**Hand-over after visit: university space robotics club**

The club needs one lunar prospecting rover for a soil-resources trial. Just the one; no repeat order is planned. It must drive out, dig with an arm, sort the soil on board, and deliver the fractions to bins. Students will build and repair it in a teaching workshop with ordinary hand tools, and will keep changing its sensors. This is a middle-priced project: sound bought parts are fine, luxury isn't.

**The site.** An indoor field of dry, abrasive dust and loose soil, nearly dark. The drivers sit in another room and see only what the rover shows them. Slopes reach 15°. Stones up to 80 mm high must pass between the wheels. It has to turn on the spot and do 1.5 m/s on the flat.

**Getting there.** A 900 mm door. With the arm folded for driving, no more than 1.25 m long and 1.2 m high. The trial rules allow 60 kg without soil, and 300 Wh for a run of 150 minutes.

**Digging.** Cut 25 mm deep, 300 mm ahead of the wheels, with strokes of up to 40 N. The arm must hold 1.5 kg at its tool flange at full reach. Pebbles over 8 mm stay out.

**Sorting.** Three fractions, divided at 100 and 500 microns. Plan for 85 N of soil on board. Each fraction goes separately into its own bin. The bins stand on the ground behind the rover, with rims 300 mm high.

**Safety.** Anyone standing beside it must be able to stop all motion by striking one control. They want to know exactly what the rover and the arm do after that.

Processes and suppliers are ours to choose.

# The design

## What the field asks for

I plan on 42 kg empty. With 85 N of soil that is 50.7 kg, or 497 N. On a 15° slope gravity takes 129 N, and soft soil at a resistance of 0.2 takes another 96 N, so the wheels must push with 225 N. For bumps I allow three times the static wheel load, 370 N. The energy rule gives 300 Wh / 2.5 h = 120 W on average.

## The sorter sets the layout

Soil should enter high, near the arm, and leave low, over a bin. A sloping pipe above the equipment box does both. The arm stands at the front, and the outlet overhangs the rear wheels by about 155 mm.

At 23° dry soil won't run by itself. A 40° pipe would help, but with its low end kept where it is, the mouth rises 171 mm and moves back 105 mm. The tool flange, 570 mm from the shoulder when it pours, would then have to reach 760 mm; the arm has 635. A tilting pipe needs another drive and takes the mouth away from the spout. So the slope is fixed and the pipe is shaken.

The pipe is 110 x 3.2 PVC drain pipe, sawn and drilled. It stands on four rubber mounts of 35 N/mm. Empty, at about 4.1 kg, it resonates near 30 Hz: √(140,000/4.1)/2π. The shaker runs at 67 Hz, well above that, and its 160 N give about 4 g empty and 1.3 g full.

## Three fractions, one outlet

Two stainless frames carry 500 and 100 micron mesh lengthwise in the pipe, with lip seals along their edges. Three flaps would need three drives round one pipe end. Instead a turning plate with one window opens the outlets in turn, against a felt seal, behind a single lid. The fines must leave first, since the window still uncovers part of their outlet when it stands at the middle fraction's.

The lid's servo gives 1.6 N m at 76 mm, or 21 N. A third of the soil load, sliding without friction, pushes with 85/3 × sin 23° = 11 N. The rest presses the foam ring.

Open, the lid's lowest edge is about 340 mm above the ground.

## Wheels that turn the rover

Steered wheels would turn the rover with less force, but need a pivot and a drive at every corner. Skid steering needs none. With a track of 496 and a wheelbase of 452, a turn on the spot at a friction of 0.6 takes 0.6 × 497 × 0.226 = 67 N m, or 7.3 N m at each wheel.

Direct-drive hub motors give 7 N m rated and 15 peak, so turns run briefly above the rating. Rated thrust is 4 × 7/0.1075 = 260 N. Geared motors would hold better at rest, but add gears to protect from dust.

The wheels, 215 across and 110 wide, are sintered nylon, since one set doesn't pay for a mould. Each is in two pegged halves, because a whole one is wider than the powder bed. Slots in the tread let soil out.

The fixed axle is 15 mm stainless with a 7 mm bore for the lead. At the axle block's face the bump load, with 0.6 of it sideways in a skid, gives 370 × (52 + 0.6 × 107.5)/316 = 136 MPa, against a yield of about 240.

Each wheel hangs on a milled swing arm. The 85 N/mm spring acts at 51 mm from the pivot and the wheel at 213, which leaves 4.9 N/mm at the wheel, with 26 mm of rise and 15 of drop. The full soil load lowers the body about 4 mm and, as it sits behind the middle, tips the pipe's outlet down by another 10.

## A body that opens

The chassis is laser-cut aluminium: a 3 mm top plate, four bulkheads and a bent tub with the battery low in the middle. Nylon shells keep soil off it.

Box and gantry are 30 x 30 slotted extrusion. A welded frame would have fewer joints, but the club will move its sensors, and slot nuts allow that with a hex key.

## Six axes, and what they hold

Three axes could dig and pour straight ahead, and a fourth swings the arm. Two more keep the lip square to its stroke when the arm is turned aside.

- **Axis 1** has 10 N m rated. On a 15° side slope the stretched arm asks for about 23.7 × sin 15° = 6 N m.
- **Axis 2** carries the payload's 1.5 × 9.81 × 0.635 = 9.3 N m plus the arm itself. I estimate 23.7 N m in all, against 25 rated.
- **Axis 3** has the same module, with a lever of only 350 mm to the flange.
- **Axis 4** sees about 1.5 N m from the payload with the wrist bent square, against 5 rated.
- **Axis 5** takes the dig: 40 N × 0.224 m = 9 N m. It has 5 rated and 11 peak, so strokes must be short.
- **Axis 6** has the dig force passing through its axis, and 5 N m rated.

Over a stroke the 40 N, taken square to the scoop, put 23 to 26 N m on axis 2 and 14 to 16 on axis 3; the arm's own weight acts against them.

All six joints use frameless motors and 100:1 strain-wave reducers with crossed roller bearings, in two sizes. The links are milled or turned aluminium. The upper arm is a channel closed by a cover; at 50 N m peak the channel alone sees 14 MPa at its screw holes. Power and CAN run through the hollow outputs, so no lead loops outside a turning joint. A gathered cloth sleeve keeps dust off the arm down to the wrist, which has covers of its own.

The scoop's grate has 5.5 mm gaps between its bars.

## Seeing, supply and stopping

Two cameras stand on a mast on the gantry, one looking forward and one back, both tilted down. A depth camera, a range sensor, a light bar and a work lamp complete the view.

The battery holds 24 V × 15 Ah = 360 Wh. Computer, radio, controller, contactor, sensors and lamps draw about 60 W. That leaves 60 W on average for wheels, arm and a 30 W shaker, so these must take turns.

The box has a stop button on each side, the two in series. Either one opens the arm's relay, the pipe driver's enable input and the wheels' contactor. The computer stays on. Relays then short the motor phases. There are no holding brakes: the rover may creep on a slope, and the arm sinks slowly. Either could hurt someone beside it, so every wheel and arm joint needs a spring-applied brake that the stop circuit drops. Brakes on the arm's joints add mass where axis 2 has least to spare, and all draw current while released, so axis 2's load and the energy have to be worked out again.

## Building and servicing

1. Screw rails and bulkheads to the top plate, hang the suspension, then fit the loaded tub and the end shells.
2. Fit the motors, plug their leads in through the tub's windows, then close hatches and side shells and add the wheels.
3. Build the box frame on its deck, screw it down, and fit the electronics tray and panels.
4. Assemble the pipe on the bench and clamp it to its feet, then add the top beam, mast and cameras.
5. Build the arm from its foot outward, and zip the sleeve round it last.

The box opens by its left panel and a hatch in the lid. The battery comes out sideways, after a side's shells and hatch.

## Check against the brief

- **Door, length, height:** met; 750 mm wide over wheels and outrigger, 1,110 long, 1,069 high.
- **60 kg:** met on the estimate of 42 kg; to be weighed.
- **300 Wh in 150 minutes:** to be tested, once the brakes' draw has been added. Without it the battery holds enough; the rule's limit is the tight one.
- **15° slope:** 260 N against 225, before brakes and wider pipe add their weight; grip to be tested, and tipping with the arm stretched downhill worked out.
- **Turning on the spot:** 7.3 N m a wheel, plus 2.7 for soft soil, against 15 peak; to be tested in soil.
- **1.5 m/s:** met; the motors' 1,600°/s give 3.0 m/s. At 1.5 m/s soft soil takes 149 W, so only for short runs.
- **80 mm stones:** met on firm ground, with 91 mm under the swing arms at ride height and about 82 on the bump stops; missed in loose soil, where sunk grousers leave about 71 on the stops. The wheels must grow, or the arms' undersides rise.
- **Digging:** met for reach; the lip gets 30 mm deep, about 375 mm ahead of the wheels. The 40 N stroke is met only as a short peak on axis 5, whose heating has to be worked out.
- **1.5 kg at full reach:** open until axis 2's load is known with its brakes; without them the estimate leaves 5% in hand. This is the arm's weakest point when it holds a load.
- **Pebbles over 8 mm:** met; the grate's widest gap is 6.3 mm.
- **Three fractions:** meshes as asked; flow, seal wear and clean separation to be tested. For separate bins the rover must shut the lid and drive on between fractions, which the model's sequence doesn't show yet.
- **85 N of soil:** missed. The mounts carry it, sinking about 1 mm of their 3, but at 1.5 kg a litre it needs the pipe's whole bore, and screens and outlet take part of that, so a real batch will be smaller. The pipe must grow to 160 x 3.2, whose bore holds 12.6 litres over the same length against the 5.8 needed; clearance over the bins, the lid servo's force and the arm's reach to the mouth then need new sums.
- **300 mm bins:** met with the narrow pipe, with about 25 mm to spare when loaded, less what the wheels sink, which has to be measured; open for the wider one, whose larger lid hangs lower.
- **Stop:** missed. Either of two buttons cuts all drives; with one alone, somebody on the other side would have to reach round. But without brakes the arm still sinks slowly after a strike, and the rover creeps on a slope. Park with the scoop on the ground before switching off. How far rover and arm still move after a strike has to be measured.
- **Dust:** in the hubs the bearings' own lips are the only seals; to be tested.
- **Dark field, distant drivers:** the light bar shines back, only the 5 W work lamp forward; picture and radio link to be tested, with a second front lamp if needed.
- **Hand tools:** enough for the screws, but bearings, hub stators and clinch nuts are pressed in; the club must say whether it has a press.
- **Price:** not costed.

The model that follows still has the narrow pipe, the low swing arms and no brakes. The brakes and the ground clearance hold up the release of the whole rover, the wider pipe only that of the sorter.

design.py (build123d, millimetres) builds the pieces and their assembly, and ends with product, the parts list, where each made piece names the folder of its shop programs. Its other words: bodies: what moves as one, the first standing still; joins: how the copies of a body hold; joints: a tree, each at 0 in the pose drawn; stops: copies that meet at the end of a range; loops: pins that close a linkage; couples: gears, screws, belts and cables; rolls: how it runs on the floor; springs: their two ends; cables: drawn only; order: each copy with the way it comes from, and how far; show: about six seconds of the product at work; along: threaded on before the wire is fixed; slings: cloth or cord fast to two bodies; bends: pressed aside as the other moves; digs: goes into the ground; carries: the load of its use; yearly: how many are made in a year; spec: the ratings, loads, sizes and flows of such a product; drives: what moves each axis; tools: tool points with their payload. Part 1 of 5:

FILE: design.py
"""MoLES3 regolith rover: sprung four-wheel base, equipment box, gantry, screening pipe and six-axis arm with a scoop."""

from contextlib import contextmanager
from functools import cache
from math import acos, atan2, ceil, copysign, cos, degrees, dist, hypot, pi, radians, sin, tan
from types import SimpleNamespace

from build123d import *

# x is to the rover's right, y forward (the arm's end), z up.

# ---------------------------------------------------------------- fasteners and fits
CLEAR = {2.2: 2.5, 2.9: 3.2, 3: 3.4, 4: 4.5, 5: 5.5, 6: 6.6, 6.35: 6.8, 8: 9}  # clearance hole of each screw
PILOT = {2.2: 1.7, 2.9: 2.2}  # pilot hole of each tapping screw
PITCH = {3: 0.5, 4: 0.7, 5: 0.8, 6: 1, 6.35: 1.27, 8: 1.25, 12: 1, 22: 1.5}
CAP_HEAD = {3: (5.5, 2.5), 4: (7, 3), 5: (8.5, 4), 6: (10, 5), 6.35: (9.5, 4.8), 8: (13, 6)}  # ISO 4762, and 1/4-20: head, key
BUTTON_HEAD = {3: (5.7, 1.65, 2), 4: (7.6, 2.2, 2.5), 5: (9.5, 2.75, 3), 6: (10.5, 3.3, 4), 8: (14, 4.4, 5)}  # ISO 7380: head, height, key
WASHER_T = 1.6  # ISO 7089, M6 and M8
CLINCH_HOLE, DOWEL_L = 4.2, 12
PAN_HEAD = {2.2: (4.2, 1.8), 2.9: (5.5, 2.4)}
BEARINGS = {"6002": (15, 32, 9, 20.4, 27), "6001": (12, 28, 8, 17.1, 23.3), "6802": (15, 24, 5, 17.9, 21.4), "6800": (10, 19, 5, 12.9, 16.4)}  # bore, outside, width, the two races
SLIP, GRIP, BOND, LEAD = 0.05, 0.03, 0.1, 0.4  # play of a pilot, interference of a press fit, play of a bonded seat, lead-in
TIGHT, HUB_TIGHT, SLIDING = 0.01, 0.015, 0.01  # a bearing's turning ring is tight, on a shaft (k5) or in a hub (N7); its standing ring slides (H7, g6)
END_FLOAT, NYLON_PLAY, SQUEEZE = 0.2, 0.4, 0.3  # axial play of a pair of bearings, play of a printed pilot, a rubber sleeve's excess over its hole
# Machine screws without a lock nut are set with medium thread lock

# ---------------------------------------------------------------- wheels and hub motors (z along the axle, 0 at the cover's inner face)
WHEELBASE, HUB_X = 452, 200
WHEEL_R, TREAD_R, WHEEL_Z, GROUSERS = 107.5, 97, (-7, 103), 20
WINDOW_R, WINDOW, TREAD_SLOT = 84.5, 15, (70, 11)
DISH_D, WEB_Z, WHEEL_PCD, WHEEL_SCREWS = 138, (72, 79), 101, 10
WHEEL_PEG, WHEEL_PEG_R, WHEEL_PEGS_Z, PEG_PLAY = (4, 5), 73.6, (0, 96), 0.2
HUB_D, HUB_BORE, COVER_T, COVER_RECESS, COVER_PCD, COVER_BOSS = 140, 120, 5, 2.5, 130, (50, 2)
CAP_D, CAP_T, CAP_PCD, NOSE_D = 88, 5, 40, 28
TRIM_D, TRIM_T, TRIM_PCD = (92, 110), 2, 101
STATOR_D, STATOR_Z, STATOR_SEAT, SLOTS, POLES = 110, (17, 43), 20, 27, 30
INNER_BEARING_Z, OUTER_BEARING_Z = 4, 66
AXLE_D, AXLE_BORE, AXLE_END, LEAD_HOLE_Z = 15, 7, -52, 19
AXLE_SLEEVE = (5.4, 8)
HALL_BOARD, HALL_R, HALL_SENSOR, HALL_SENSOR_R, HALL_NOTCH_L = (12, 38), 49.7, (1.5, 4, 3), 54.1, 5
HALL_ANGLES = [k * 240 / (POLES / 2) for k in (1, 0, -1)]  # 240 electrical degrees apart

# ---------------------------------------------------------------- suspension (x outward, y along the pins)
PIVOT, DAMPER_FOOT, DAMPER_HEAD = (35, 150), (112, 117), (57, 215)
ARM_W, ARM_END, ARM_BOSS, ARM_NECK = 44, 146, 26, (-5, 13)  # the neck lies so far under and over the damper's foot
ARM_KNUCKLE, KNUCKLE_PROUD, LEAD_NOTCH = 40, 2, (14, 11)
BLOCK_END, BLOCK_W, BLOCK_H = 196, 34, 32
BLOCK_SCREWS, BLOCK_SEAT, BLOCK_TAP = (21, 19), (9, 12), 16  # four M5 screws from the block's outer end
AXLE_SCREW, AXLE_SCREWS_X = 6, (163, 182)
AXLE_NOTCH_W, AXLE_FLAT = AXLE_SCREW + 0.4, 6
BAY, BAY_PLAY, PIN_D, BUSH_D, BUSH_L = 48, 0.5, 10, 12, 10
SWING = (-4, 7)  # degrees: the wheel drops 15 mm and rises 26
EYE_D, EYE_W, SPRING_SEAT, SPRING_L = 18, 20, 31, 54
SPRING_D, SPRING_WIRE, SPRING_FREE, SPRING_RATE = 30, 5, 58, 85  # 4.9 N/mm at the wheel
DAMPER_D, BUMP_RUBBER = 19, (15, 10)
DAMPER_SEAT = (14.5, 5)  # counterbore for the lower eye's screw

# ---------------------------------------------------------------- chassis
BELLY_Z, TOP_Z, TOP_T = 135, 235, 3
HULL = [(137, 100, 266, 30), (165, 128, 280, 40), (195, 147, 291, 45), (222, 153, 295, 47), (TOP_Z, 150, 292, 45)]  # z, half width, half length, corner
HULL_WALL, HULL_SPLIT, ARCH_Z, SHELL_GAP = 2.5, 160, 198, 0.3
TAIL_FLARE, TAIL_CORNER, RIB_L = (2, 5, 11, 11, 9), 14, {"nose": 208, "tail": 290}  # the tail's corners stand out so far at each row
ARCH, ARCH_FACE, ARCH_END = [(110, 126), (138, 186), (176, 194)], ((96, 118, 137), (1, 0.15, -0.9)), 197  # a wheel arch's edge (y, z); a point of its face, and the way that looks
END_SCREWS, SIDE_SCREWS, SHELL_BOSS = [(-138, 180), (138, 180), (-106, 283), (106, 283)], [(138, 20), (138, 100)], 9
SHELL_HOLE = 3.8  # wide, as a printed shell shrinks unevenly
PANEL_Y, PANEL_T, LAMP_AT, SOCKET_AT, SOCKET_D = 295.5, 6, (-64, 224), (10, 218), 22  # on the nose; the tail has the same, turned round
TUB_W, TUB_T, TUB_LIP, TUB_SCREWS_Y = 132, 2, 126, (-120, 0, 120)
TUB_WINDOWS_Y, TUB_WINDOW_Z, HATCH_LAP = ((-180, -120), (-104, 104), (120, 180)), (147, 223), 5  # the battery passes the middle one
HATCH_SCREWS = [(y, sum(TUB_WINDOW_Z) / 2) for y in (-188, -112, 112, 188)]
CONTACTOR, CONTACTOR_AT, CONTACTOR_EAR = (30, 36, 26), (42, -152), 23
BULKHEAD_T, BULKHEAD_W, BULKHEAD_LIP, BULKHEAD_SCREW_Y, MOTOR_LEAD_AT = 3, 260, 28, 18, (22, 192)
RAIL_X, RAIL, RAIL_L, DECK_SCREWS_Y = 115, 20, 554, (-185, -70, 70, 185)
DECK_T, DECK_W, DECK_Y = 4, 352, (-296, 231)
ARM_PLATE_T, ARM_PLATE_Y, ARM_PLATE_X = 8, (200, 385), 85
TUB_L = WHEELBASE - BAY - 2 * BULKHEAD_T - 1
RAIL_Z = TOP_Z + TOP_T
DECK_Z = RAIL_Z + RAIL + DECK_T
BULKHEAD_Y = (WHEELBASE / 2 - BAY / 2 - BULKHEAD_T, WHEELBASE / 2 + BAY / 2)
UNDER_SCREWS_Y = [s * (y + BULKHEAD_SCREW_Y) for s in (-1, 1) for y in BULKHEAD_Y] + list(TUB_SCREWS_Y)

# ---------------------------------------------------------------- box and gantry: 30 x 30 extrusion, slot 8
BAR, SLOT_W, SLOT_LIP, CORE_D, CORE_TAP = 30, 8.2, 2.2, 6.8, 24
POST_X, REAR_Y, GANTRY_Y, FRONT_Y = 157, -250, -89, 184
BOX_TOP, BEAM_Z, BEAM_END = 455, 856, 256
MAST_X, MAST_H = (-67, 99), 133
OUTRIGGER_END, POST_TIE_Z, BEAM_TIE_X = 445, 672, 86
BRACKET, BRACKET_W, BRACKET_T, BRACKET_HOLE = 30, 28, 4, 15
SKIN_T, SHEET_T, PANEL_SCREWS_Z, FRONT_SCREWS_Z = 1, 2, (312, 410), (345, 410)
ANTENNA_AT = (22, 375)
STOP_AT, SWITCH_AT, BUTTON_D = (-170, 400), (60, 390), 22  # a stop button on each side, the switch on the left
GROMMET_D, REAR_LEAD_AT, LID_LEADS, DECK_LEADS = 16, (50, 278), [(122, -48), (-120, -120), (-88, -50), (148, -35)], [(0, 178), (148, 120)]
LID_SCREWS_X, FOOT_SCREWS_X = (-100, 100), (-42, 42)
LID_HATCH, LID_HATCH_Y, LID_LAP = (230, 164), 68, 16  # the opening
TRAY_W, TRAY_Y, TRAY_T, TRAY_LIFT, TRAY_SCREWS_Y = 260, (-215, 150), 2, 10, (-185, 70)
BOARD, BOARD_HOLES, BOARD_AT, BOARD_LIFT = (120, 90), (110, 80), (-35, -150), 8
PLUGS = {"in": (-22, 34), "12 V": (-46, -30), "5 V": (-27, -30), "axes 1 to 3": (-7, -30), "axes 4 to 6": (11, -30), "stop": (52, 0.5), "right stop": (52, -13), "enable": (42, -2)}  # on the power board
BOX_X = POST_X + BAR / 2
BOX_Y = (REAR_Y - BAR / 2, FRONT_Y + BAR / 2)
OUTRIGGER_Y = FRONT_Y + BAR
TRAY_Z = DECK_Z + TRAY_LIFT + TRAY_T
MAST_TOP = BEAM_Z + BAR + MAST_H
# Cased electronics: length, width, height, and where each stands. Two screws hold each
UNITS = {"Battery": (110, 200, 68), "Motor driver": (110, 70, 32), "Base controller": (90, 70, 16), "Computer": (117, 112, 52),
         "Radio": (100, 74, 30), "Converter 12 V": (74, 60, 32), "Converter 5 V": (50, 34, 20), "Pipe driver": (80, 50, 22)}
ON_TRAY = {"Computer": (-40, 80), "Radio": (72, 5), "Converter 12 V": (-70, -45), "Converter 5 V": (68, 110), "Pipe driver": (72, -125)}
DRIVER_Y, UNIT_INSET, CONTROLLER_SEAT = 148, 12, 13

# ---------------------------------------------------------------- lights and sensors
LIGHT, LIGHT_Z, CARRIER_H, CARRIER_T, LIGHT_SCREWS_X = (260, 16, 28), 806, 32, 3, (-100, 100)
CAMERA_X, CAMERA_BOX, CAMERA_TILT, CAMERA_CENTRE, CAMERA_TAB, CAMERA_HOLES = (-7, 40), (40, 36, 34), 41, (0, -19, 25), -31, (32, 28)
CAMERA_LEAD_Z, CAMERA_TAB_T, TRIPOD_D = 22, 6, 6.35  # the tripod thread is 1/4-20
DEPTH_CAMERA, DEPTH_AT, HANGER_SCREWS_X = (90, 25, 25), (233, -53, 790), (187, 227)
HANGER_X, HANGER_H, HANGER_T, HANGER_STEP, HANGER_LEG, HANGER_SLANT = (175, 241), 23, 8, 12, (32, 17), 7
TRIPOD_L, TRIPOD_SEAT = 50.8, 42  # the camera's screw, and its seat above the camera
SENSOR_X, SENSOR_BOX, SENSOR_WALL, SENSOR, SENSOR_SCREWS_X = 279, (122, 42, 40), 2.5, (70, 28, 24), (-46, 46)
SENSOR_PAD_X, WORK_LAMP_X, WORK_LAMP = (8, 52), 421, (47, 22, 44)

# ---------------------------------------------------------------- pipe (z along it from the low end, y toward its underside)
PIPE_D, PIPE_WALL, PIPE_L, SLOPE = 110, 3.2, 680, 23  # drain pipe to EN 1329
PIPE_LIFT, PIPE_OVERHANG, CLAMP_BACK = 98, 250, 27  # from the rear rail: square to the pipe, along it to its end, along it to the clamp
CLAMP_W, CLAMP_T, CLAMP_BOSS, CLAMP_EAR, CLAMP_GAP, FOOT_T, FOOT_NOSE = 22, 4.5, 70, 72, 8, 7, 14
RUBBER_MOUNT, RUBBER_X, RUBBER_SEAT, RUBBER_GAP = (15, 15), (-21, 21), 3.5, 3  # two in each foot
SOCKET_L, FUNNEL_D, FUNNEL_RIM, FUNNEL_TOP, FUNNEL_AT = 40, 118, 145, 128, (136, 809)
FLAP_D, FLAP_ROLL, FLAP_OPEN, LUG_W = 124, 20, 75, 19
FLAP_HINGE, LUG_END, LUG_Z = (76, 16), 120, (-8, -2)  # out from the pipe's axis, along it
SERVO, SERVO_Y, HORN_D, IDLER_D, HORN_T, HORN_PCD = (25, 35, 45), -6, 32, 20, 4, 12
CRANK_BLOCK, CRANK_AT, CRANK_ARM, CRANK_SCREW = [(98, -11), (124, -11), (124, 10), (98, 3)], (111, -3), (18, 4.5), (114, -19.5, -5)
CLEVIS_Z, CLEVIS_WALL, CLEVIS_WEB_Z, SERVO_SCREWS = 34, 3, 70, [(70, 44), (80, 44)]
SADDLE_R, SADDLE_W, SADDLE_SPREAD, CLEVIS_SCREWS_Z = 60, 36, 11, (60, 78)
GATE_T, FELT_T, FELT_SQUEEZE, PIPE_START, OUTLET_D, OUTLET_BAR = 1.5, 4, 0.5, 8, 103, 5  # gate, felt and the divider's flange lie before the pipe's end
GATE_MIDDLE, GATE_COARSE = 36, 180  # the gate's angles; the fines leave at 0
GATE_MOTOR_D, GATE_MOTOR_Z, GATE_EAR, GATE_HUB, GATE_PCD = 22, (9, 70), 14.5, 17, 11
DIVIDER_SCREW_Z, DIVIDER_SCREW_RISE, GATE_LEAD_AT, PIPE_GROMMET = 62, 9.5, (-8, 75), (3, 5)
SCREEN_W, SCREEN_Z, SCREEN_T, SCREEN_GAP, SCREEN_BAYS, SCREEN_SCREW_X, CARRIER_Z = 95, (PIPE_START, 770), 1.5, 28, 5, 43, (250, 455, PIPE_L - SOCKET_L / 2)
BLIND_L, SEAL_LEG, SEAL_T, SEAL_LIP, THROAT, THROAT_Y = 134, 2, 0.8, (3, 2.5), 76, -20
LEDGE_L, LEDGE_RAMP, SCREEN_PLAY, SEAL_OVER = 14, (6, 2.5), 1, 0.5  # the ledge under each frame's low end and its lead-in; the frame's end play; a seal's excess at each end
PIPE_BORE, INSERT_D = PIPE_D - 2 * PIPE_WALL, 102  # what slides in clears the standard's least bore, 102.4
# The shaker's 160 N give the pipe unit 4 g empty and 1.3 g full; it runs at 67 Hz, twice the 30 Hz of the unit on its rubber
SHAKER, SHAKER_FOOT, SHAKER_Z, SHAKER_ROLL, SHAKER_SOLE = (46, 48, 140), (18, 4), 310, 138, 58  # on the far side
FUNNEL_VIBRATOR, FUNNEL_VIBRATOR_FOOT, FUNNEL_VIBRATOR_Z = (24, 14, 56), (10, 3), 716
PIPE_LAMP_Z, PIPE_LAMP_ROLL, PIPE_LAMP_H = 244, -88, 42
CLAMP_Z = [PIPE_OVERHANG - CLAMP_BACK + run / cos(radians(SLOPE)) for run in (0, GANTRY_Y - REAR_Y)]
CROSS_Z = BOX_TOP + SKIN_T + (GANTRY_Y - REAR_Y) * tan(radians(SLOPE))

# ---------------------------------------------------------------- arm
ARM_Y, SHOULDER_H, UPPER_L, FORE_L, ELBOW_OFFSET, WRIST_L = 300, 123, 285, 251, 22, 99
LEAN, WRIST_BEND = 6, 88
FOOT_D, FOOT_FLANGE, FOOT_FLANGE_T, FOOT_SQUARE = 78, 112, 6, 70
FLANGE_AT, FLANGE_T, OUTPUT_X, WRIST_X = 45, 7, 36, -37  # from an axis to the next flange; the output faces of axes 2 and 3, and of axis 5
UPPER_HUB, UPPER_W, UPPER_T, UPPER_FLOOR, UPPER_WALL, UPPER_SIDE, UPPER_COVER_T = 60, 40, 22, 5, 3, 6.5, 2
UPPER_SCREWS = [(UPPER_L / 2 + 35 * k, s * (UPPER_W - UPPER_SIDE) / 2) for k in range(-3, 4) for s in (-1, 1)]
FORE_D, FORE_BORE, FORE_FLANGE, FORE_FLANGE_T, FORE_PCD = 52, 47, 69, 5, 61
NECK_D, YOKE_FLOOR, COVER_WALL, CHEEK_D, CHEEK_T, CHEEK_COVER_T = 52, 15, 2, 38, 6, 9
WRIST_D, WRIST_BEVEL, WRIST_COLLAR = 54, 4.5, (58, 40)  # the collar's diameter, and where it starts above axis 5
WRIST_SKIN = [(0, 32.5, 13), (10, 32.5, 13.5), (22, 32, 17), (32, 30, 22), (41, 27.5, 26)]  # above axis 5: z, how far it stands out to +x, its corners
WRIST_COVER_SCREWS, WRIST_COVER_SEAT = [(-17, 29), (17, 29)], -1
YOKE_LEAD_Y, WRIST_GROMMET, CHEEK_SCREWS = -38, (5, 7), [(15.5, 0), (-36, -15), (-36, 15)]
SCOOP_D, SCOOP_WALL, SCOOP_Z, SCOOP_FLOOR, LIP_TOP, BAND_D, BAND_Z, GRATE_PITCH = 92, 2.5, (-45, 66), 10, 130, 98, (59, 71), 8
SPOUT_ROOT, SPOUT_TIP, SCOOP_PLATE = (-36, 37, 42), (-140, 49, 28), (32, 2)  # y, z, diameter; the plate's diameter and thickness
POD_W, POD_Y, POD_Z, POD_BOSS_Y, POD_SCREWS = 48, -55, (-47, 14), -50, [(x, z) for x in (-18, 18) for z in (-26, -3)]
# Joint modules (z along the axis, 0 at the output face): a flat reducer of size 20 for axes 1 to 3, size 11 for axes 4 to 6
LARGE = SimpleNamespace(name="Large", d=70, output=46, spigot=50, pilot=20, flex=43, screw=4, count=6, pcd=61, output_pcd=34, ring=8, case=30, housing=56,
                        stator=50, rotor=29, bearing="6802", tube=(7.5, 10), tracks=(20, 26, 32), relay=(16, 12, 8), case_screw=35, wire=1.6, sleeve=(3.8, 5))
SMALL = SimpleNamespace(name="Small", d=46, output=28, spigot=31, pilot=11, flex=27, screw=3, count=4, pcd=39, output_pcd=20, ring=7, case=23, housing=49,
                        stator=32, rotor=20, bearing="6800", tube=(5, 6.4), tracks=(14, 18, 23), relay=(10, 6, 5.5), case_screw=25, wire=1, sleeve=(2.4, 3.5))
SHIELD_T, BOARD_GAP, BOARD_T, JOINT_COVER_L, REDUCTION, NOSE_L, NOSE_FLAT = 3, 6, 1.6, 10.4, 100, 7, 0.5
CHIP, ENCODER_GAP, SOCKET_H, PHASE_ANGLE, DOWEL_PLAY = (3, 1), 0.5, 4, 130, 0.02
# The sleeve, in the upper arm's frame (z along it from axis 2, y along the forearm): two bags of flat-cut tiers, each of which drapes as a cone with folds.
# belly: points round the widest seam, and its folds (depth, count). A tier: its cone's tip, its lengths round the arm, its gathers (depth, count). cuffs: the tips of the last two cones
CLOTH_T, CORD_T, ZIP, FOOT_FOLD, ARM_TIE, WRIST_TIE, STITCHES = 1, 3, (4, 2), -100, 96, 192, 288
FOOT_TUCK = 40  # inside the lower bag the cloth runs back up the foot to its cord, and pays out as axes 1 and 2 turn
LONG_SEAM, SEAM_GAP = 0.4, 0.8  # of a turn, and of a stitch: the zip lies on the far side
LOWER_BAG = SimpleNamespace(
    belly=[(133, -3, -2), (93, 82, 2), (58, 98, -1), (10, 130, -3), (-47, 98, -6), (-82, 66, -11),
           (-90, 10, -12), (-81, -33, -17), (-45, -81, -6), (-7, -98, -3), (86, -87, -2), (123, -52, -9)], folds=(4, 8),
    below=[((-20, -16, -300), (78, 87, 72, 64, 59, 56, 60, 70, 77, 92, 86, 70), (3, 9))],
    above=[((24, -39, 576), (69, 72, 71, 68, 69, 71, 74, 79, 71, 71, 72, 70), (4, 10))],
    cuffs=((-10, -11, -130), (57, 0, 110)), ties=(Plane.XY.offset(FOOT_FOLD), Plane.XY.offset(ARM_TIE)))
UPPER_BAG = SimpleNamespace(
    belly=[(126, 18, 243), (129, 108, 205), (51, 155, 220), (17, 213, 178), (-65, 134, 204), (-68, 100, 256),
           (-89, 59, 281), (-81, -4, 310), (-26, -55, 316), (39, -61, 338), (99, -42, 339), (116, -24, 280)], folds=(4, 8),
    below=[((-13, -50, -45), (53, 84, 92, 83, 68, 91, 126, 110, 84, 101, 93, 77), (3, 6)),
           ((115, -35, 197), (22, 63, 110, 132, 124, 77, 50, 73, 66, 44, 20, 10), (2, 5)),
           ((101, -24, 349), (-54, -49, -64, -62, -69, -61, -38, -64, -84, -90, -91, -65), (3, 11))],
    above=[((-5, 150, 374), (77, 52, 63, 80, 56, 27, 27, 59, 120, 120, 92, 79), (4, 9))],
    cuffs=((50, -9, 73), (-5, 271, 332)), ties=(Plane.XY.offset(ARM_TIE + CORD_T), Plane.ZX.offset(WRIST_TIE)))

X, Y, Z = Vector(1, 0, 0), Vector(0, 1, 0), Vector(0, 0, 1)
ON_Z = (Align.CENTER, Align.CENTER, Align.MIN)


# ================================================================ features that many pieces use
def block(x, y, z, mode=Mode.ADD):
    """A box from low to high on each axis; one number is a width about 0."""
    (x0, x1), (y0, y1), (z0, z1) = [sorted(v) if isinstance(v, tuple) else (-v / 2, v / 2) for v in (x, y, z)]
    with Locations((x0, y0, z0)):
        Box(x1 - x0, y1 - y0, z1 - z0, align=Align.MIN, mode=mode)


def bosses(points, way, d, length, mode=Mode.ADD):
    with Locations(*[Plane(p, z_dir=way) for p in points]):
        Cylinder(d / 2, length, align=ON_Z, mode=mode)


def holes(points, way, d, depth):
    bosses(points, way, d, depth, Mode.SUBTRACT)


def pointed_hole(at, way, d, depth):
    """A blind hole that ends in the drill's point."""
    holes([at], way, d, depth)
    with Locations(Plane(Vector(at) + way * depth, z_dir=way)):
        Cone(d / 2, 0, 0.3 * d, align=ON_Z, mode=Mode.SUBTRACT)


def circle_of(pcd, count, z=0.0, start=0.0):
    return [(pcd / 2 * cos(radians(start) + 2 * pi * k / count), pcd / 2 * sin(radians(start) + 2 * pi * k / count), z) for k in range(count)]


def corners_of(size, z=0.0):
    return [(sx * size[0] / 2, sy * size[1] / 2, z) for sx in (-1, 1) for sy in (-1, 1)]


def outline(points, plane=Plane.XY):
    """A flat face through (u, v); a third number is that corner's radius."""
    face = Face(Wire.make_polygon([p[:2] for p in points]))
    for u, v, *radius in points:
        if radius:
            face = face.fillet_2d(radius[0], [face.vertices().sort_by_distance((u, v, 0))[0]])
    return plane * face


def mirrored(half):
    """The points of an outline that is symmetric about u = 0, from its right half."""
    return half + [(-p[0], *p[1:]) for p in reversed(half)]


def half_section(points):
    """The face to revolve, through (diameter, z); a third number is that corner's chamfer."""
    spots, path = [Vector(p[0] / 2, 0, p[1]) for p in points], []
    for k, (spot, point) in enumerate(zip(spots, points)):
        beside = (spots[k - 1], spots[(k + 1) % len(spots)])
        path += [spot + (other - spot).normalized() * point[2] for other in beside] if len(point) > 2 else [spot]
    return Face(Wire.make_polygon(path))


def ring(inside, outside, z0, z1):
    with BuildPart() as piece:
        revolve(half_section([(inside, z0), (outside, z0), (outside, z1), (inside, z1)]), Axis.Z)
    return piece.part


def turned_about(point, centre, angle):
    u, v, a = point[0] - centre[0], point[1] - centre[1], radians(angle)
    return centre[0] + u * cos(a) - v * sin(a), centre[1] + u * sin(a) + v * cos(a)


DAMPER_L = dist(DAMPER_FOOT, DAMPER_HEAD)
DAMPER_STROKE = [dist(turned_about(DAMPER_FOOT, PIVOT, a), DAMPER_HEAD) - DAMPER_L for a in SWING[::-1]]
PIPE = Pos(0, REAR_Y, BOX_TOP + SKIN_T) * Rot(SLOPE - 90, 0, 0) * Pos(0, -PIPE_LIFT, -PIPE_OVERHANG)
CAMERA_FACE = Pos(CAMERA_CENTRE) * Rot(90 + CAMERA_TILT, 0, 0) * Pos(0, 0, CAMERA_BOX[2] / 2)


# ================================================================ standard parts
def make_cap_screw(d, length):
    head, key = CAP_HEAD[d]
    with BuildPart() as screw:
        revolve(half_section([(0, -length), (d, -length, 0.1 * d), (d, 0), (head, 0), (head, d, 0.1 * d), (0, d)]), Axis.Z)
        with BuildSketch(Plane.XY.offset(d)):
            RegularPolygon(key / 2, 6, major_radius=False)
        extrude(amount=-0.55 * d, mode=Mode.SUBTRACT)
    return screw.part


def make_button_screw(d, length):
    head, high, key = BUTTON_HEAD[d]
    with BuildPart() as screw:
        revolve(half_section([(0, -length), (d, -length, 0.1 * d), (d, 0), (head, 0), (head, 0.15 * high), (0.8 * head, 0.62 * high), (0.5 * head, high), (0, high)]), Axis.Z)
        with BuildSketch(Plane.XY.offset(high)):
            RegularPolygon(key / 2, 6, major_radius=False)
        extrude(amount=-0.65 * high, mode=Mode.SUBTRACT)
    return screw.part


def make_tapping_screw(d, length):
    head, high = PAN_HEAD[d]
    with BuildPart() as screw:
        revolve(half_section([(0, -length), (0.2 * d, -length), (d, 0.8 * d - length), (d, 0), (head, 0), (head, 0.6 * high), (0.65 * head, high), (0, high)]), Axis.Z)
        block(0.5 * head, 0.12 * head, (high / 2, high), Mode.SUBTRACT)
        block(0.12 * head, 0.5 * head, (high / 2, high), Mode.SUBTRACT)
    return screw.part


def make_nut(d, flats, high):
    with BuildPart() as nut:
        with BuildSketch():
            RegularPolygon(flats / 2, 6, major_radius=False)
            Circle(d / 2, mode=Mode.SUBTRACT)
        extrude(amount=high)
    return nut.part


def make_clinch_nut():
    with BuildPart() as nut:
        revolve(half_section([(3, -0.9), (CLINCH_HOLE, -0.9), (CLINCH_HOLE, 0), (6.3, 0), (6.3, 1.5), (3, 1.5)]), Axis.Z)
    return nut.part


def make_dowel(d):
    with BuildPart() as dowel:
        revolve(half_section([(0, 0), (d, 0, 0.1 * d), (d, DOWEL_L, 0.1 * d), (0, DOWEL_L)]), Axis.Z)
    return dowel.part


def bearing_seat(number, play):
    """Diameter and depth of a bearing's seat, and the bore of the shoulder behind it."""
    _, outside, width, _, race = BEARINGS[number]
    return outside + play, width, race


def make_inner_ring(number):
    bore, _, width, race, _ = BEARINGS[number]
    return ring(bore, race, 0, width)


def make_outer_ring(number):
    """With its balls and seals, which reach in to the inner ring."""
    _, outside, width, inner_race, race = BEARINGS[number]
    with BuildPart() as outer:
        revolve(half_section([(race, 0), (outside, 0), (outside, width), (race, width), (race, width - 0.3), (inner_race + 0.06, width - 0.3), (inner_race + 0.06, 0.3), (race, 0.3)]), Axis.Z)
    return outer.part


def make_slot_nut():
    """M6 nut for slot 8; z = 0 is the bar's face, x runs along the slot. Its sprung ball bears on the slot's floor, so it stays where it is put."""
    with BuildPart() as nut:
        extrude(outline(mirrored([(3.9, -0.6), (3.9, -SLOT_LIP), (7.9, -SLOT_LIP), (7.9, -5.1), (6, -7.1)]), Plane.YZ), 8, both=True)
        holes([(0, 0, 0)], -Z, 6, 8)
        with Locations((5.5, 0, -7)):
            Sphere(2)
    return nut.part


def make_angle_bracket():
    with BuildPart() as bracket:
        extrude(outline([(0, 0), (BRACKET, 0), (BRACKET, BRACKET_T), (BRACKET_T, BRACKET), (0, BRACKET)], Plane.XZ), BRACKET_W / 2, both=True)
        block((BRACKET_T, BRACKET), BRACKET_W - 5, (BRACKET_T, BRACKET), Mode.SUBTRACT)
        holes([(BRACKET_HOLE, 0, 0)], Z, CLEAR[6], BRACKET_T)
        holes([(0, 0, BRACKET_HOLE)], X, CLEAR[6], BRACKET_T)
    return bracket.part


def make_end_cap():
    with BuildPart() as cap:
        with BuildSketch():
            RectangleRounded(BAR, BAR, 2)
        extrude(amount=2)
        bosses([(0, 0, 0)], -Z, CORE_D + 0.08, 8)
    return cap.part


def make_grommet(wall):
    """Its groove takes a sheet of this thickness; the lip goes through first."""
    d = GROMMET_D
    with BuildPart() as grommet:
        revolve(half_section([(d - 3, -wall - 2), (d - 0.4, -wall - 2), (d + 1.4, -wall - 0.5), (d + 1.4, -wall), (d, -wall), (d, 0), (d + 4, 0), (d + 4, 2, 1), (d - 3, 2, 0.6)]), Axis.Z)
    return grommet.part


def make_foot_grommet():
    with BuildPart() as grommet:
        revolve(half_section([(5.5, -3), (8 + SQUEEZE, -3, 0.3), (8 + SQUEEZE, 0), (9.6, 0), (9.6, 1.5, 0.5), (5.5, 1.5, 0.5)]), Axis.Z)
    return grommet.part


def make_cable_tie():
    """Round a bar, with its head at a corner."""
    with BuildPart() as tie:
        with BuildSketch():
            RectangleRounded(BAR + 2.4, BAR + 2.4, 3.2)
            with Locations((-BAR / 2 - 2.5, 5 - BAR / 2)):
                Rectangle(5, 5)
            RectangleRounded(BAR, BAR, 2, mode=Mode.SUBTRACT)
        extrude(amount=3.6)
    return tie.part


def make_sleeve(size, length):
    """Silicone lining of a lead's hole; size is its bore and the hole's."""
    return ring(size[0], size[1] + SQUEEZE, 0, length)


def unit_holes(name, z=0.0):
    return [(s * (UNITS[name][0] / 2 - UNIT_INSET), 0, z) for s in (-1, 1)]


def make_unit(name):
    """A cased unit with cooling grooves, and a row of sockets on its top along the +y edge; what serves both ends of the base has two rows."""
    length, width, high = UNITS[name]
    rows = (-1, 1) if name in ("Battery", "Base controller") else (1,)
    with BuildPart() as unit:
        with BuildSketch():
            RectangleRounded(length, width, 4)
        extrude(amount=high)
        with BuildSketch(Plane.XY.offset(high)), Locations((0, -6 * sum(rows))), GridLocations(10, 0, int(length / 10) - 1, 1):
            Rectangle(4, width - 8 - 12 * len(rows))
        extrude(amount=-2, mode=Mode.SUBTRACT)
        for s in rows:
            block(length - 14, (s * (width / 2 - 13), s * (width / 2 - 3)), (high, high + 3))
        if name == "Base controller":  # it hangs under the top plate, by screws through its case
            holes(unit_holes(name), Z, CLEAR[3], high)
            holes(unit_holes(name, CONTROLLER_SEAT), Z, 6.5, high)
        else:  # blind inserts in the case; the battery's lie clear of its cells
            holes(unit_holes(name), Z, 4, 9)
    return unit.part


# ================================================================ wheel and hub motor
def make_wheel_half():
    # A whole wheel is wider than the powder bed: two equal halves meet in a pair of windows, pegged together and each held by five screws
    width, middle = WHEEL_Z[1] - WHEEL_Z[0], sum(WHEEL_Z) / 2
    between = 180 / GROUSERS
    with BuildPart() as wheel:
        with BuildSketch(Plane.XY.offset(WHEEL_Z[0])) as tread:
            Circle(TREAD_R)
            with PolarLocations(0, GROUSERS, between):
                Polygon((TREAD_R - 2, -3), (WHEEL_R, -1.5), (WHEEL_R, 1.5), (TREAD_R - 2, 3), align=None)
            fillet([v for v in tread.vertices() if abs(hypot(v.X, v.Y) - TREAD_R) < 0.01 and abs(v.Y) > 1], 6)
            with PolarLocations(WINDOW_R, GROUSERS):
                RectangleRounded(WINDOW, WINDOW, 3, mode=Mode.SUBTRACT)
        extrude(amount=width)
        # the bore takes the motor's flange, the web its end face; the outer face is dished
        revolve(half_section([(0, WHEEL_Z[0]), (HUB_D + 6, WHEEL_Z[0]), (HUB_D + 0.5, 0), (HUB_D + 0.5, WEB_Z[0]), (CAP_D + 0.6, WEB_Z[0]), (CAP_D + 0.6, WEB_Z[1]),
                              (WHEEL_PCD + 10, WEB_Z[1]), (DISH_D - 10, WEB_Z[1] + 9), (DISH_D, WHEEL_Z[1]), (0, WHEEL_Z[1])]), Axis.Z, mode=Mode.SUBTRACT)
        holes(circle_of(WHEEL_PCD, WHEEL_SCREWS, WEB_Z[0], between), Z, CLEAR[3], WEB_Z[1] - WEB_Z[0])
        # each window widens to a chamber, which sheds its soil through a slot in the tread
        with BuildPart(mode=Mode.PRIVATE) as chamber:
            with BuildSketch(Plane.XY.offset(middle)), Locations((WINDOW_R - 1, 0)):
                Rectangle(WINDOW + 4, WINDOW + 6)
            extrude(amount=width / 2 - 6, both=True)
            chamfer(chamber.edges().filter_by(Axis.Z, reverse=True), 6)
            with BuildSketch(Plane.YZ.offset(WINDOW_R)), Locations((0, middle)):
                SlotOverall(*TREAD_SLOT, rotation=90)
            extrude(amount=TREAD_R - WINDOW_R + 3)
        with PolarLocations(0, GROUSERS):
            add(chamber.part, mode=Mode.SUBTRACT)
        split(bisect_by=Plane.ZX)
        bosses([(WHEEL_PEG_R, 0, z) for z in WHEEL_PEGS_Z], -Y, *WHEEL_PEG)
        holes([(-WHEEL_PEG_R, 0, z) for z in WHEEL_PEGS_Z], Y, WHEEL_PEG[0] + PEG_PLAY, WHEEL_PEG[1] + 1)
    return wheel.part


def make_hub_shell():
    """The turning can: magnet seat and outer bearing are bored from the open end."""
    seat, width, race = bearing_seat("6001", -HUB_TIGHT)
    floor, top = OUTER_BEARING_Z, WEB_Z[1] + CAP_T + 1
    with BuildPart() as shell:
        revolve(half_section([(HUB_BORE, COVER_T, LEAD), (HUB_D, COVER_T, LEAD), (HUB_D, 18, LEAD), (HUB_BORE + 7, 18), (HUB_BORE + 7, WEB_Z[0], 1), (CAP_PCD + 10, WEB_Z[0]),
                              (CAP_PCD + 10, WEB_Z[1], LEAD), (NOSE_D, WEB_Z[1]), (NOSE_D, top, 1), (0, top), (0, floor + width + 2), (race, floor + width + 2), (race, floor + width + END_FLOAT),
                              (seat, floor + width + END_FLOAT), (seat, floor, LEAD), (HUB_BORE - 2, floor), (HUB_BORE - 2, STATOR_Z[1] + 1), (HUB_BORE, STATOR_Z[1] + 1)]), Axis.Z)
        holes(circle_of(COVER_PCD, 6, COVER_T), Z, 3, 11)
        holes(circle_of(WHEEL_PCD, WHEEL_SCREWS, WEB_Z[0]), -Z, 3, WEB_Z[0] - floor)
        holes(circle_of(CAP_PCD, 3, WEB_Z[1]), -Z, 3, 9)
    return shell.part


def make_hub_cover():
    seat, width, race = bearing_seat("6002", -HUB_TIGHT)
    top = INNER_BEARING_Z + width
    with BuildPart() as cover:
        revolve(half_section([(TRIM_D[1] + 2, 0), (HUB_D, 0, 1), (HUB_D, COVER_T), (HUB_BORE - SLIP, COVER_T), (HUB_BORE - SLIP, COVER_T + 2, LEAD), (42, COVER_T + 2),
                              (42, top, LEAD), (seat, top, LEAD), (seat, INNER_BEARING_Z), (race, INNER_BEARING_Z), (race, -COVER_BOSS[1], LEAD),
                              (COVER_BOSS[0], -COVER_BOSS[1], 1.5), (COVER_BOSS[0], COVER_RECESS), (TRIM_D[1] + 2, COVER_RECESS)]), Axis.Z)
        holes(circle_of(COVER_PCD, 6), Z, CLEAR[3], COVER_T)
        holes(circle_of(TRIM_PCD, 3, COVER_RECESS), Z, 3, COVER_T + 2 - COVER_RECESS)
    return cover.part


def make_hub_cap():
    top = WEB_Z[1] + CAP_T
    with BuildPart() as cap:
        revolve(half_section([(NOSE_D + 0.2, WEB_Z[1]), (CAP_D - 5, WEB_Z[1]), (CAP_D - 5, WEB_Z[0] + 0.3), (CAP_D, WEB_Z[0] + 0.3), (CAP_D, top, 2), (NOSE_D + 0.2, top, LEAD)]), Axis.Z)
        holes(circle_of(CAP_PCD, 3, top), -Z, CLEAR[3], CAP_T)
    return cap.part


def make_trim_ring():
    with BuildPart() as trim:
        with BuildSketch():
            Circle(TRIM_D[1] / 2)
            Circle(TRIM_D[0] / 2, mode=Mode.SUBTRACT)
            with PolarLocations(TRIM_D[0] / 2, 6, 30):
                RectangleRounded(10, 5, 1, mode=Mode.SUBTRACT)
        extrude(amount=TRIM_T)
        holes(circle_of(TRIM_PCD, 3), Z, CLEAR[3], TRIM_T)
    return trim.part


def make_axle():
    """Fixed and hollow, with two flat notches in which the block's screws bear, and a knurled seat for the stator; the motor's lead leaves by the cross hole."""
    shoulder, end = INNER_BEARING_Z + BEARINGS["6002"][2], OUTER_BEARING_Z + BEARINGS["6001"][2]
    journal, seat = BEARINGS["6001"][0] - SLIDING, STATOR_SEAT + GRIP
    with BuildPart() as axle:
        revolve(half_section([(AXLE_BORE, AXLE_END), (AXLE_D - GRIP, AXLE_END, 0.8), (AXLE_D - GRIP, 0), (AXLE_D - SLIDING, 0.5), (AXLE_D - SLIDING, shoulder), (seat, shoulder, LEAD), (seat, STATOR_Z[1]),
                              (STATOR_SEAT + 4, STATOR_Z[1]), (STATOR_SEAT + 4, STATOR_Z[1] + 3), (journal + 4, STATOR_Z[1] + 7), (journal + 4, OUTER_BEARING_Z), (journal, OUTER_BEARING_Z),
                              (journal, end, LEAD), (0, end), (0, LEAD_HOLE_Z + 4), (AXLE_BORE, LEAD_HOLE_Z + 4)]), Axis.Z)
        for x in AXLE_SCREWS_X:
            block(AXLE_D, (AXLE_FLAT, AXLE_D), (x - HUB_X - AXLE_NOTCH_W / 2, x - HUB_X + AXLE_NOTCH_W / 2), Mode.SUBTRACT)
        pointed_hole((0, STATOR_SEAT, LEAD_HOLE_Z), -Y, AXLE_SLEEVE[1], STATOR_SEAT)
    return axle.part


FIRST_SLOT = 90 + 180 / SLOTS


def make_hub_stator():
    """Laminated teeth on a dished carrier; three teeth are notched for the Hall sensors."""
    with BuildPart() as stator:
        with BuildSketch(Plane.XY.offset(STATOR_Z[0])):
            Circle(STATOR_D / 2)
            with PolarLocations(STATOR_D / 2 - 9, SLOTS, FIRST_SLOT):
                Rectangle(14, 5, mode=Mode.SUBTRACT)
            with PolarLocations(STATOR_D / 2 - 1, SLOTS, FIRST_SLOT):
                Rectangle(4, 2, mode=Mode.SUBTRACT)
            Circle(STATOR_D / 2 - 21, mode=Mode.SUBTRACT)
        extrude(amount=STATOR_Z[1] - STATOR_Z[0])
        with BuildSketch(Plane.XY.offset(STATOR_Z[0])), Locations(*[Rot(0, 0, 90 + a) * Pos(HALL_SENSOR_R + 0.45, 0) for a in HALL_ANGLES]):
            Rectangle(HALL_SENSOR[0] + 1, HALL_SENSOR[1] + BOND)
        extrude(amount=HALL_NOTCH_L, mode=Mode.SUBTRACT)
        revolve(half_section([(STATOR_SEAT, LEAD_HOLE_Z + 5), (STATOR_SEAT + 10, LEAD_HOLE_Z + 5), (STATOR_SEAT + 10, STATOR_Z[1] - 4), (STATOR_D - 41, STATOR_Z[1] - 4),
                              (STATOR_D - 41, STATOR_Z[1]), (STATOR_SEAT, STATOR_Z[1])]), Axis.Z)
    return stator.part


def make_hub_winding():
    with BuildPart() as winding:
        for z0, z1 in ((STATOR_Z[0] - 4, STATOR_Z[0]), (STATOR_Z[1], STATOR_Z[1] + 4)):
            revolve(half_section([(STATOR_D - 34, z0), (STATOR_D - 3, z0), (STATOR_D - 3, z1), (STATOR_D - 34, z1)]), Axis.Z)
        with BuildSketch(Plane.XY.offset(STATOR_Z[0])), PolarLocations(STATOR_D / 2 - 9, SLOTS, FIRST_SLOT):
            Rectangle(13.6, 4.6)
        extrude(amount=STATOR_Z[1] - STATOR_Z[0])
    return winding.part


def make_hub_magnet_ring():
    with BuildPart() as magnets:
        with BuildSketch(Plane.XY.offset(STATOR_Z[0] - 1)):
            Circle((HUB_BORE - BOND) / 2)
            Circle(STATOR_D / 2 + 0.5, mode=Mode.SUBTRACT)
            with PolarLocations(STATOR_D / 2 + 1, POLES):
                Rectangle(3, 1.2, mode=Mode.SUBTRACT)
        extrude(amount=STATOR_Z[1] - STATOR_Z[0] + 2)
    return magnets.part


def make_hall_sensor():
    """Drawn in its notch, where it faces the magnets; its three legs reach down to the board and place it."""
    thick, wide, high = HALL_SENSOR
    top = STATOR_Z[0] + HALL_NOTCH_L
    with BuildPart() as sensor:
        block((HALL_SENSOR_R - thick / 2, HALL_SENSOR_R + thick / 2), wide, (top - high, top))
        with BuildSketch(Plane.XY.offset(STATOR_Z[0] - 4)), Locations((HALL_SENSOR_R, 0)), GridLocations(0, 1.27, 1, 3):
            Rectangle(0.4, 0.5)
        extrude(amount=HALL_NOTCH_L + 4 - high)
    return sensor.part


def make_hall_board():
    with BuildPart() as board:
        block(*HALL_BOARD, (0, 1))
    return board.part


# ================================================================ suspension
def block_screws(x):
    return [(x, y, WHEEL_R + z) for y, z, _ in corners_of(BLOCK_SCREWS)]


def arm_side():
    """The pivot's boss, a tapering bar, the round knuckle, and the stub that the axle block sits on."""
    top, bottom, (x, z) = WHEEL_R + BLOCK_H / 2, WHEEL_R - BLOCK_H / 2, DAMPER_FOOT
    fall = degrees(atan2(z + sum(ARM_NECK) / 2 - PIVOT[1], x - PIVOT[0]))
    over, under = [turned_about((PIVOT[0], PIVOT[1] + s * ARM_BOSS / 2), PIVOT, fall) for s in (1, -1)]
    with BuildSketch() as side:
        add(outline([under, (x, z + ARM_NECK[0]), (x, z + ARM_NECK[1]), over]))
        add(outline([(x - 10, bottom + 9), (x + 8, bottom, 20), (ARM_END, bottom), (ARM_END, top), (x, top)]))
        for centre, d in ((PIVOT, ARM_BOSS), (DAMPER_FOOT, ARM_KNUCKLE)):
            with Locations(centre):
                Circle(d / 2)
        fillet([v for v in side.vertices() if abs(dist((v.X, v.Y), DAMPER_FOOT) - ARM_KNUCKLE / 2) < 0.01], 9)
    return Plane.XZ * side.face()


def arm_window():
    eye, wide = EYE_W / 2 + 0.15, SPRING_D / 2 + 1
    half = [(DAMPER_FOOT[0] + 14.5, eye, 5.5), (DAMPER_FOOT[0] - 8, eye), (DAMPER_FOOT[0] - 14, wide, 5.5), (PIVOT[0] + 24, wide, 5.5)]
    return outline(half + [(p[0], -p[1], *p[2:]) for p in reversed(half)])


def lead_notch():
    """The motor's lead rises through it from the axle's end."""
    deep, wide = LEAD_NOTCH
    return outline([(ARM_END + sx * deep, sy * wide / 2, 5.2) for sx, sy in ((-1, -1), (1, -1), (1, 1), (-1, 1))])


def make_swing_arm():
    """Drawn where it lies in its corner; the damper stands in the window, on a screw through the knuckle."""
    half = ARM_W / 2 + KNUCKLE_PROUD
    with BuildPart() as arm:
        extrude(arm_side(), ARM_W / 2, both=True)
        bosses([(DAMPER_FOOT[0], -half, DAMPER_FOOT[1])], Y, ARM_KNUCKLE - 3, 2 * half)
        for way in (arm_window(), lead_notch()):
            extrude(way, TOP_Z, dir=Z, mode=Mode.SUBTRACT)
        holes([(PIVOT[0], -ARM_W / 2, PIVOT[1])], Y, BUSH_D, ARM_W)
        holes([(DAMPER_FOOT[0], 0, DAMPER_FOOT[1])], Y, 8.1, half)
        holes([(DAMPER_FOOT[0], 0, DAMPER_FOOT[1])], -Y, 8, half)
        holes([(DAMPER_FOOT[0], half, DAMPER_FOOT[1])], -Y, *DAMPER_SEAT)
        holes(block_screws(ARM_END), -X, 5, BLOCK_TAP)
    return arm.part


def make_axle_block():
    """Holds the motor's axle in a reamed bore; two screws at the axle's height bear in its notches."""
    length = BLOCK_END - ARM_END
    with BuildPart() as piece:
        with BuildSketch(Plane.YZ.offset(ARM_END)), Locations((0, WHEEL_R)):
            RectangleRounded(BLOCK_W, BLOCK_H, 2)
            Circle(AXLE_D / 2, mode=Mode.SUBTRACT)
        extrude(amount=length)
        holes(block_screws(BLOCK_END), -X, CLEAR[5], length)
        holes(block_screws(BLOCK_END), -X, *BLOCK_SEAT)
        holes([(x, 0, WHEEL_R) for x in AXLE_SCREWS_X], Y, AXLE_SCREW, BLOCK_W / 2)
    return piece.part


def make_pivot_pin():
    """Also the spacer between two bulkheads."""
    with BuildPart() as pin:
        revolve(half_section([(6, -BAY / 2), (PIN_D - GRIP, -BAY / 2, LEAD), (PIN_D - GRIP, BAY / 2, LEAD), (6, BAY / 2), (6, BAY / 2 - 15), (0, BAY / 2 - 15), (0, 15 - BAY / 2), (6, 15 - BAY / 2)]), Axis.Z)
    return pin.part


def make_bush():
    flange = (BAY - BAY_PLAY - ARM_W) / 2
    with BuildPart() as bush:
        revolve(half_section([(PIN_D + 0.03, -BUSH_L), (BUSH_D + 0.05, -BUSH_L, 0.3), (BUSH_D + 0.05, 0), (BUSH_D + 6, 0), (BUSH_D + 6, flange), (PIN_D + 0.03, flange)]), Axis.Z)
    return bush.part


PISTON_Z = (SPRING_SEAT + 14, SPRING_SEAT + 18)

def make_damper_body():
    """z from the lower eye. The piston's room ends the wheel's travel; the bump rubber takes the last 10 mm of its rise."""
    room, top = (PISTON_Z[0] + DAMPER_STROKE[0], PISTON_Z[1] + DAMPER_STROKE[1]), SPRING_SEAT + 36
    with BuildPart() as body:
        revolve(half_section([(0, 6), (12, 6), (12, 14), (18, 17), (18, SPRING_SEAT - 4), (SPRING_D, SPRING_SEAT - 4, 1), (SPRING_D, SPRING_SEAT), (DAMPER_D, SPRING_SEAT), (DAMPER_D, top, 1), (6.06, top),
                              (6.06, room[1]), (14.06, room[1]), (14.06, room[0]), (0, room[0])]), Axis.Z)
        bosses([(0, -EYE_W / 2, 0)], Y, EYE_D, EYE_W)
        holes([(0, -EYE_W / 2, 0)], Y, 8.08, EYE_W)
    return body.part


def make_damper_rod():
    seat = SPRING_SEAT + SPRING_L
    with BuildPart() as rod:
        revolve(half_section([(0, PISTON_Z[0]), (14, PISTON_Z[0]), (14, PISTON_Z[1]), (6, PISTON_Z[1]), (6, seat - 4), (DAMPER_D, seat - 4), (DAMPER_D, seat), (SPRING_D, seat), (SPRING_D, seat + 4, 1),
                              (12, seat + 4), (12, DAMPER_L - 6), (0, DAMPER_L - 6)]), Axis.Z)
        bosses([(0, -EYE_W / 2, DAMPER_L)], Y, EYE_D, EYE_W)
        bosses([(0, (BAY_PLAY - BAY) / 2, DAMPER_L)], Y, PIN_D + 4, BAY - BAY_PLAY)
        holes([(0, -BAY / 2, DAMPER_L)], Y, PIN_D + 0.03, BAY)
    return rod.part


def make_spring():
    return ring(SPRING_D - 2 * SPRING_WIRE, SPRING_D, 0, SPRING_L)


# ================================================================ chassis
BULKHEAD_EDGE = [(TUB_W / 2, BELLY_Z, 10), (TUB_W / 2, 168, 10), (BULKHEAD_W / 2, 205, 10)]
BULKHEAD_HOLES = [(s * x, z, d) for s in (-1, 1) for (x, z), d in ((PIVOT, CLEAR[6]), (DAMPER_HEAD, CLEAR[6]), (MOTOR_LEAD_AT, GROMMET_D))]
BULKHEAD_LIP_X = (-RAIL_X, -ARM_PLATE_X, ARM_PLATE_X, RAIL_X)


def make_bulkhead():
    """The web lies from y = 0 to its thickness, the lip points to +y; inside radius of one thickness."""
    t = BULKHEAD_T
    with BuildPart() as bulkhead:
        extrude(outline([(0, BELLY_Z), (t, BELLY_Z), (t, TOP_Z - t, t), (BULKHEAD_LIP, TOP_Z - t), (BULKHEAD_LIP, TOP_Z), (0, TOP_Z, 2 * t)], Plane.YZ), BULKHEAD_W / 2, both=True)
        extrude(outline(mirrored(BULKHEAD_EDGE + [(BULKHEAD_W / 2, TOP_Z + 1)]), Plane.XZ), BULKHEAD_LIP + 1, both=True, mode=Mode.INTERSECT)
        for x, z, d in BULKHEAD_HOLES:
            holes([(x, 0, z)], Y, d, t)
        holes([(x, BULKHEAD_SCREW_Y, TOP_Z) for x in BULKHEAD_LIP_X], -Z, CLEAR[5], t)
    return bulkhead.part


IN_TUB = [("Battery", 0), ("Motor driver", -DRIVER_Y), ("Motor driver", DRIVER_Y)]
TUB_FLOOR_HOLES = [(x, y) for name, y in IN_TUB for x, _, _ in unit_holes(name)]


def tub_wall_cuts():
    """Windows and nut holes of a side wall, with the rover's y and z as x and y."""
    with BuildSketch() as cuts:
        for y0, y1 in TUB_WINDOWS_Y:
            with Locations(((y0 + y1) / 2, sum(TUB_WINDOW_Z) / 2)):
                RectangleRounded(y1 - y0, TUB_WINDOW_Z[1] - TUB_WINDOW_Z[0], 5)
        with Locations(*HATCH_SCREWS):
            Circle(CLINCH_HOLE / 2)
    return cuts.sketch


def make_tub_hatch():
    with BuildPart() as hatch:
        extrude(outline(mirrored([(TUB_L / 2 - 2, TUB_WINDOW_Z[0] - HATCH_LAP, 4), (TUB_L / 2 - 2, TUB_WINDOW_Z[1] + HATCH_LAP, 4)])), SKIN_T, dir=Z)
        holes([(*p, 0) for p in HATCH_SCREWS], Z, CLEAR[3], SKIN_T)
    return hatch.part


CONTACTOR_HOLES = [(CONTACTOR_AT[0], CONTACTOR_AT[1] + s * CONTACTOR_EAR, 0) for s in (-1, 1)]


def make_contactor():
    """Drawn as it hangs from the top plate, whose underside is z = 0."""
    wide, length, high = CONTACTOR
    with BuildPart() as contactor:
        for size, depth in (((wide, length), high), ((12, 2 * CONTACTOR_EAR + 10), 2)):
            with BuildSketch(), Locations(CONTACTOR_AT):
                RectangleRounded(*size, 2)
            extrude(amount=-depth)
        holes(CONTACTOR_HOLES, -Z, CLEAR[3], 2)
    return contactor.part


def make_tub():
    """Hat section for battery and drivers."""
    t, w = TUB_T, TUB_W / 2
    with BuildPart() as tub:
        section = [(w, BELLY_Z, 2 * t), (w, TOP_Z - t, t), (TUB_LIP, TOP_Z - t), (TUB_LIP, TOP_Z), (w - t, TOP_Z, 2 * t), (w - t, BELLY_Z + t, t)]
        extrude(outline(mirrored(section), Plane.XZ), TUB_L / 2, both=True)
        holes([(x, y, TOP_Z) for x in (-RAIL_X, RAIL_X) for y in TUB_SCREWS_Y], -Z, CLEAR[5], t)
        holes([(x, y, BELLY_Z) for x, y in TUB_FLOOR_HOLES], Z, CLEAR[4], t)
        extrude(Plane.YZ * tub_wall_cuts(), w + 1, both=True, mode=Mode.SUBTRACT)
    return tub.part


FLANK_SCREWS = [(x, s * y) for s in (-1, 1) for x, y in SIDE_SCREWS]
SHELL_SCREWS = [(s * x, s * y) for s in (-1, 1) for x, y in END_SCREWS + FLANK_SCREWS]
ARM_PLATE_SCREWS = [(s * ARM_PLATE_X, y + BULKHEAD_SCREW_Y) for s in (-1, 1) for y in BULKHEAD_Y]


def hull_plan(z, w, l, r, flare, wall=0):
    """A round nose, straight sides, and a tail that flares to square corners."""
    return outline(mirrored([(w + flare - wall, wall - l, TAIL_CORNER - wall), (w - wall, -ARCH_END - 3), (w - wall, l - wall, r - wall)]), Plane.XY.offset(z))


def make_top_plate():
    with BuildPart() as plate:
        extrude(hull_plan(0, *HULL[-1][1:], TAIL_FLARE[-1]), TOP_T, dir=Z)
        holes([(x, y, 0) for x in (-RAIL_X, RAIL_X) for y in UNDER_SCREWS_Y] + [(x, y, 0) for x, y in ARM_PLATE_SCREWS], Z, CLEAR[5], TOP_T)
        holes([(x, y, 0) for x, y in SHELL_SCREWS] + unit_holes("Base controller") + CONTACTOR_HOLES, Z, 3, TOP_T)
    return plate.part


def make_deck_rail():
    with BuildPart() as rail:
        block(RAIL, RAIL_L, (0, RAIL))
        holes([(0, y, 0) for y in UNDER_SCREWS_Y + list(DECK_SCREWS_Y)], Z, 5, RAIL)
    return rail.part


@cache
def hull(wall=0):
    """The body, from which nose, tail and sides are cut; with a wall, the room inside it."""
    rows = [(HULL[0][0] + wall, HULL[0][1] + 1.5, HULL[0][2] + 1, HULL[0][3]), *HULL[1:-1], (TOP_Z + 1, *HULL[-1][1:])] if wall else HULL
    with BuildPart(mode=Mode.PRIVATE) as body:
        loft([hull_plan(*row, flare, wall and wall + 0.5) for row, flare in zip(rows, TAIL_FLARE)], ruled=True)
    return body.part


def shell_bosses(points):
    """Bosses under the rim, each tied to the nearest wall by a rib. Their screws go in from below, so a shell comes off with the deck in place."""
    seat = TOP_Z - SHELL_BOSS
    for x, y in points:
        bosses([(x, y, TOP_Z)], -Z, 10, SHELL_BOSS)
        if abs(x) > RAIL_X:
            block((x, copysign(HULL[-1][1] - 1, x)), (y - 3, y + 3), (seat, TOP_Z - 1))
        else:
            block((x - 3, x + 3), (y, HULL[-1][2]), (seat, TOP_Z - 1))
        holes([(x, y, TOP_Z)], -Z, SHELL_HOLE, SHELL_BOSS)
        holes([(x, y, seat)], -Z, 7, seat - BELLY_Z)


def end_shell(end):
    """Nose or tail, drawn toward +y: a ribbed band round both corners, a chin, and a flat for lamp and socket."""
    with BuildPart() as shell:
        with Locations(Rot(0, 0, 180 if end == "tail" else 0)):
            add(hull())
            add(hull(HULL_WALL), mode=Mode.SUBTRACT)
        block(400, (-400, HULL_SPLIT + SHELL_GAP), (0, 300), Mode.SUBTRACT)
        block(400, (0, BULKHEAD_Y[1] + 8), (0, ARCH_Z), Mode.SUBTRACT)
        for s in (-1, 1):
            extrude(outline([(s * 52, 100), (s * 52, 150), (s * 108, ARCH_Z), (s * 200, ARCH_Z), (s * 200, 100)], Plane.XZ), 400, both=True, mode=Mode.SUBTRACT)
        for z in (205, 212, 219):
            block(RIB_L[end], (PANEL_Y - 4.5 + (z - 205) / 7, PANEL_Y - 0.5 + (z - 205) / 7), (z - 1.5, z + 1.5))
        flat = (LAMP_AT[0] - 15, SOCKET_AT[0] + 20)
        block(flat, (PANEL_Y - PANEL_T, PANEL_Y), (200, TOP_Z))
        block(flat, (PANEL_Y - PANEL_T - 3, PANEL_Y - PANEL_T), (201, TOP_Z), Mode.SUBTRACT)
        for (x, z), d in ((LAMP_AT, 12), (SOCKET_AT, SOCKET_D)):
            holes([(x, PANEL_Y, z)], -Y, d + 0.4, PANEL_T)
            holes([(x, PANEL_Y, z)], Y, d + 10, 3)
        shell_bosses(END_SCREWS)
    return shell.part


def make_end_shell():
    return end_shell("nose")


def make_tail_shell():
    return end_shell("tail")


def wheel_arch(wall):
    """What an arch takes out of the hull's side, or with a wall out of the room behind it."""
    at, way = map(Vector, ARCH_FACE)
    at -= way.normalized() * wall
    edge = [Vector(0, y - wall, z + wall) for y, z in ARCH + [(ARCH_END + 10, ARCH[-1][1]), (ARCH_END + 10, ARCH[0][1])]]
    return Solid.extrude(Face(Wire.make_polygon([p + X * (at - p).dot(way) for p in edge])), X * 120)


@cache
def make_side_shell():
    """Half of a side, which turns in to the broad face of a wheel arch. The side is parted at its middle to fit the printer"""
    with BuildPart(mode=Mode.PRIVATE) as room:
        add(hull(HULL_WALL))
        add(wheel_arch(HULL_WALL), mode=Mode.SUBTRACT)
    with BuildPart() as shell:
        add(hull())
        add(wheel_arch(0), mode=Mode.SUBTRACT)
        add(room.part, mode=Mode.SUBTRACT)
        low, ledge, high = BELLY_Z - 5, ARCH_Z - SHELL_GAP, TOP_Z + 5
        extrude(outline([(SHELL_GAP / 2, low), (ARCH_END, low), (ARCH_END, ledge), (HULL_SPLIT, ledge), (HULL_SPLIT, high), (SHELL_GAP / 2, high)], Plane.YZ.offset(TUB_W / 2 + 0.5)),
                120, dir=X, mode=Mode.INTERSECT)
        shell_bosses(SIDE_SCREWS)
    return shell.part
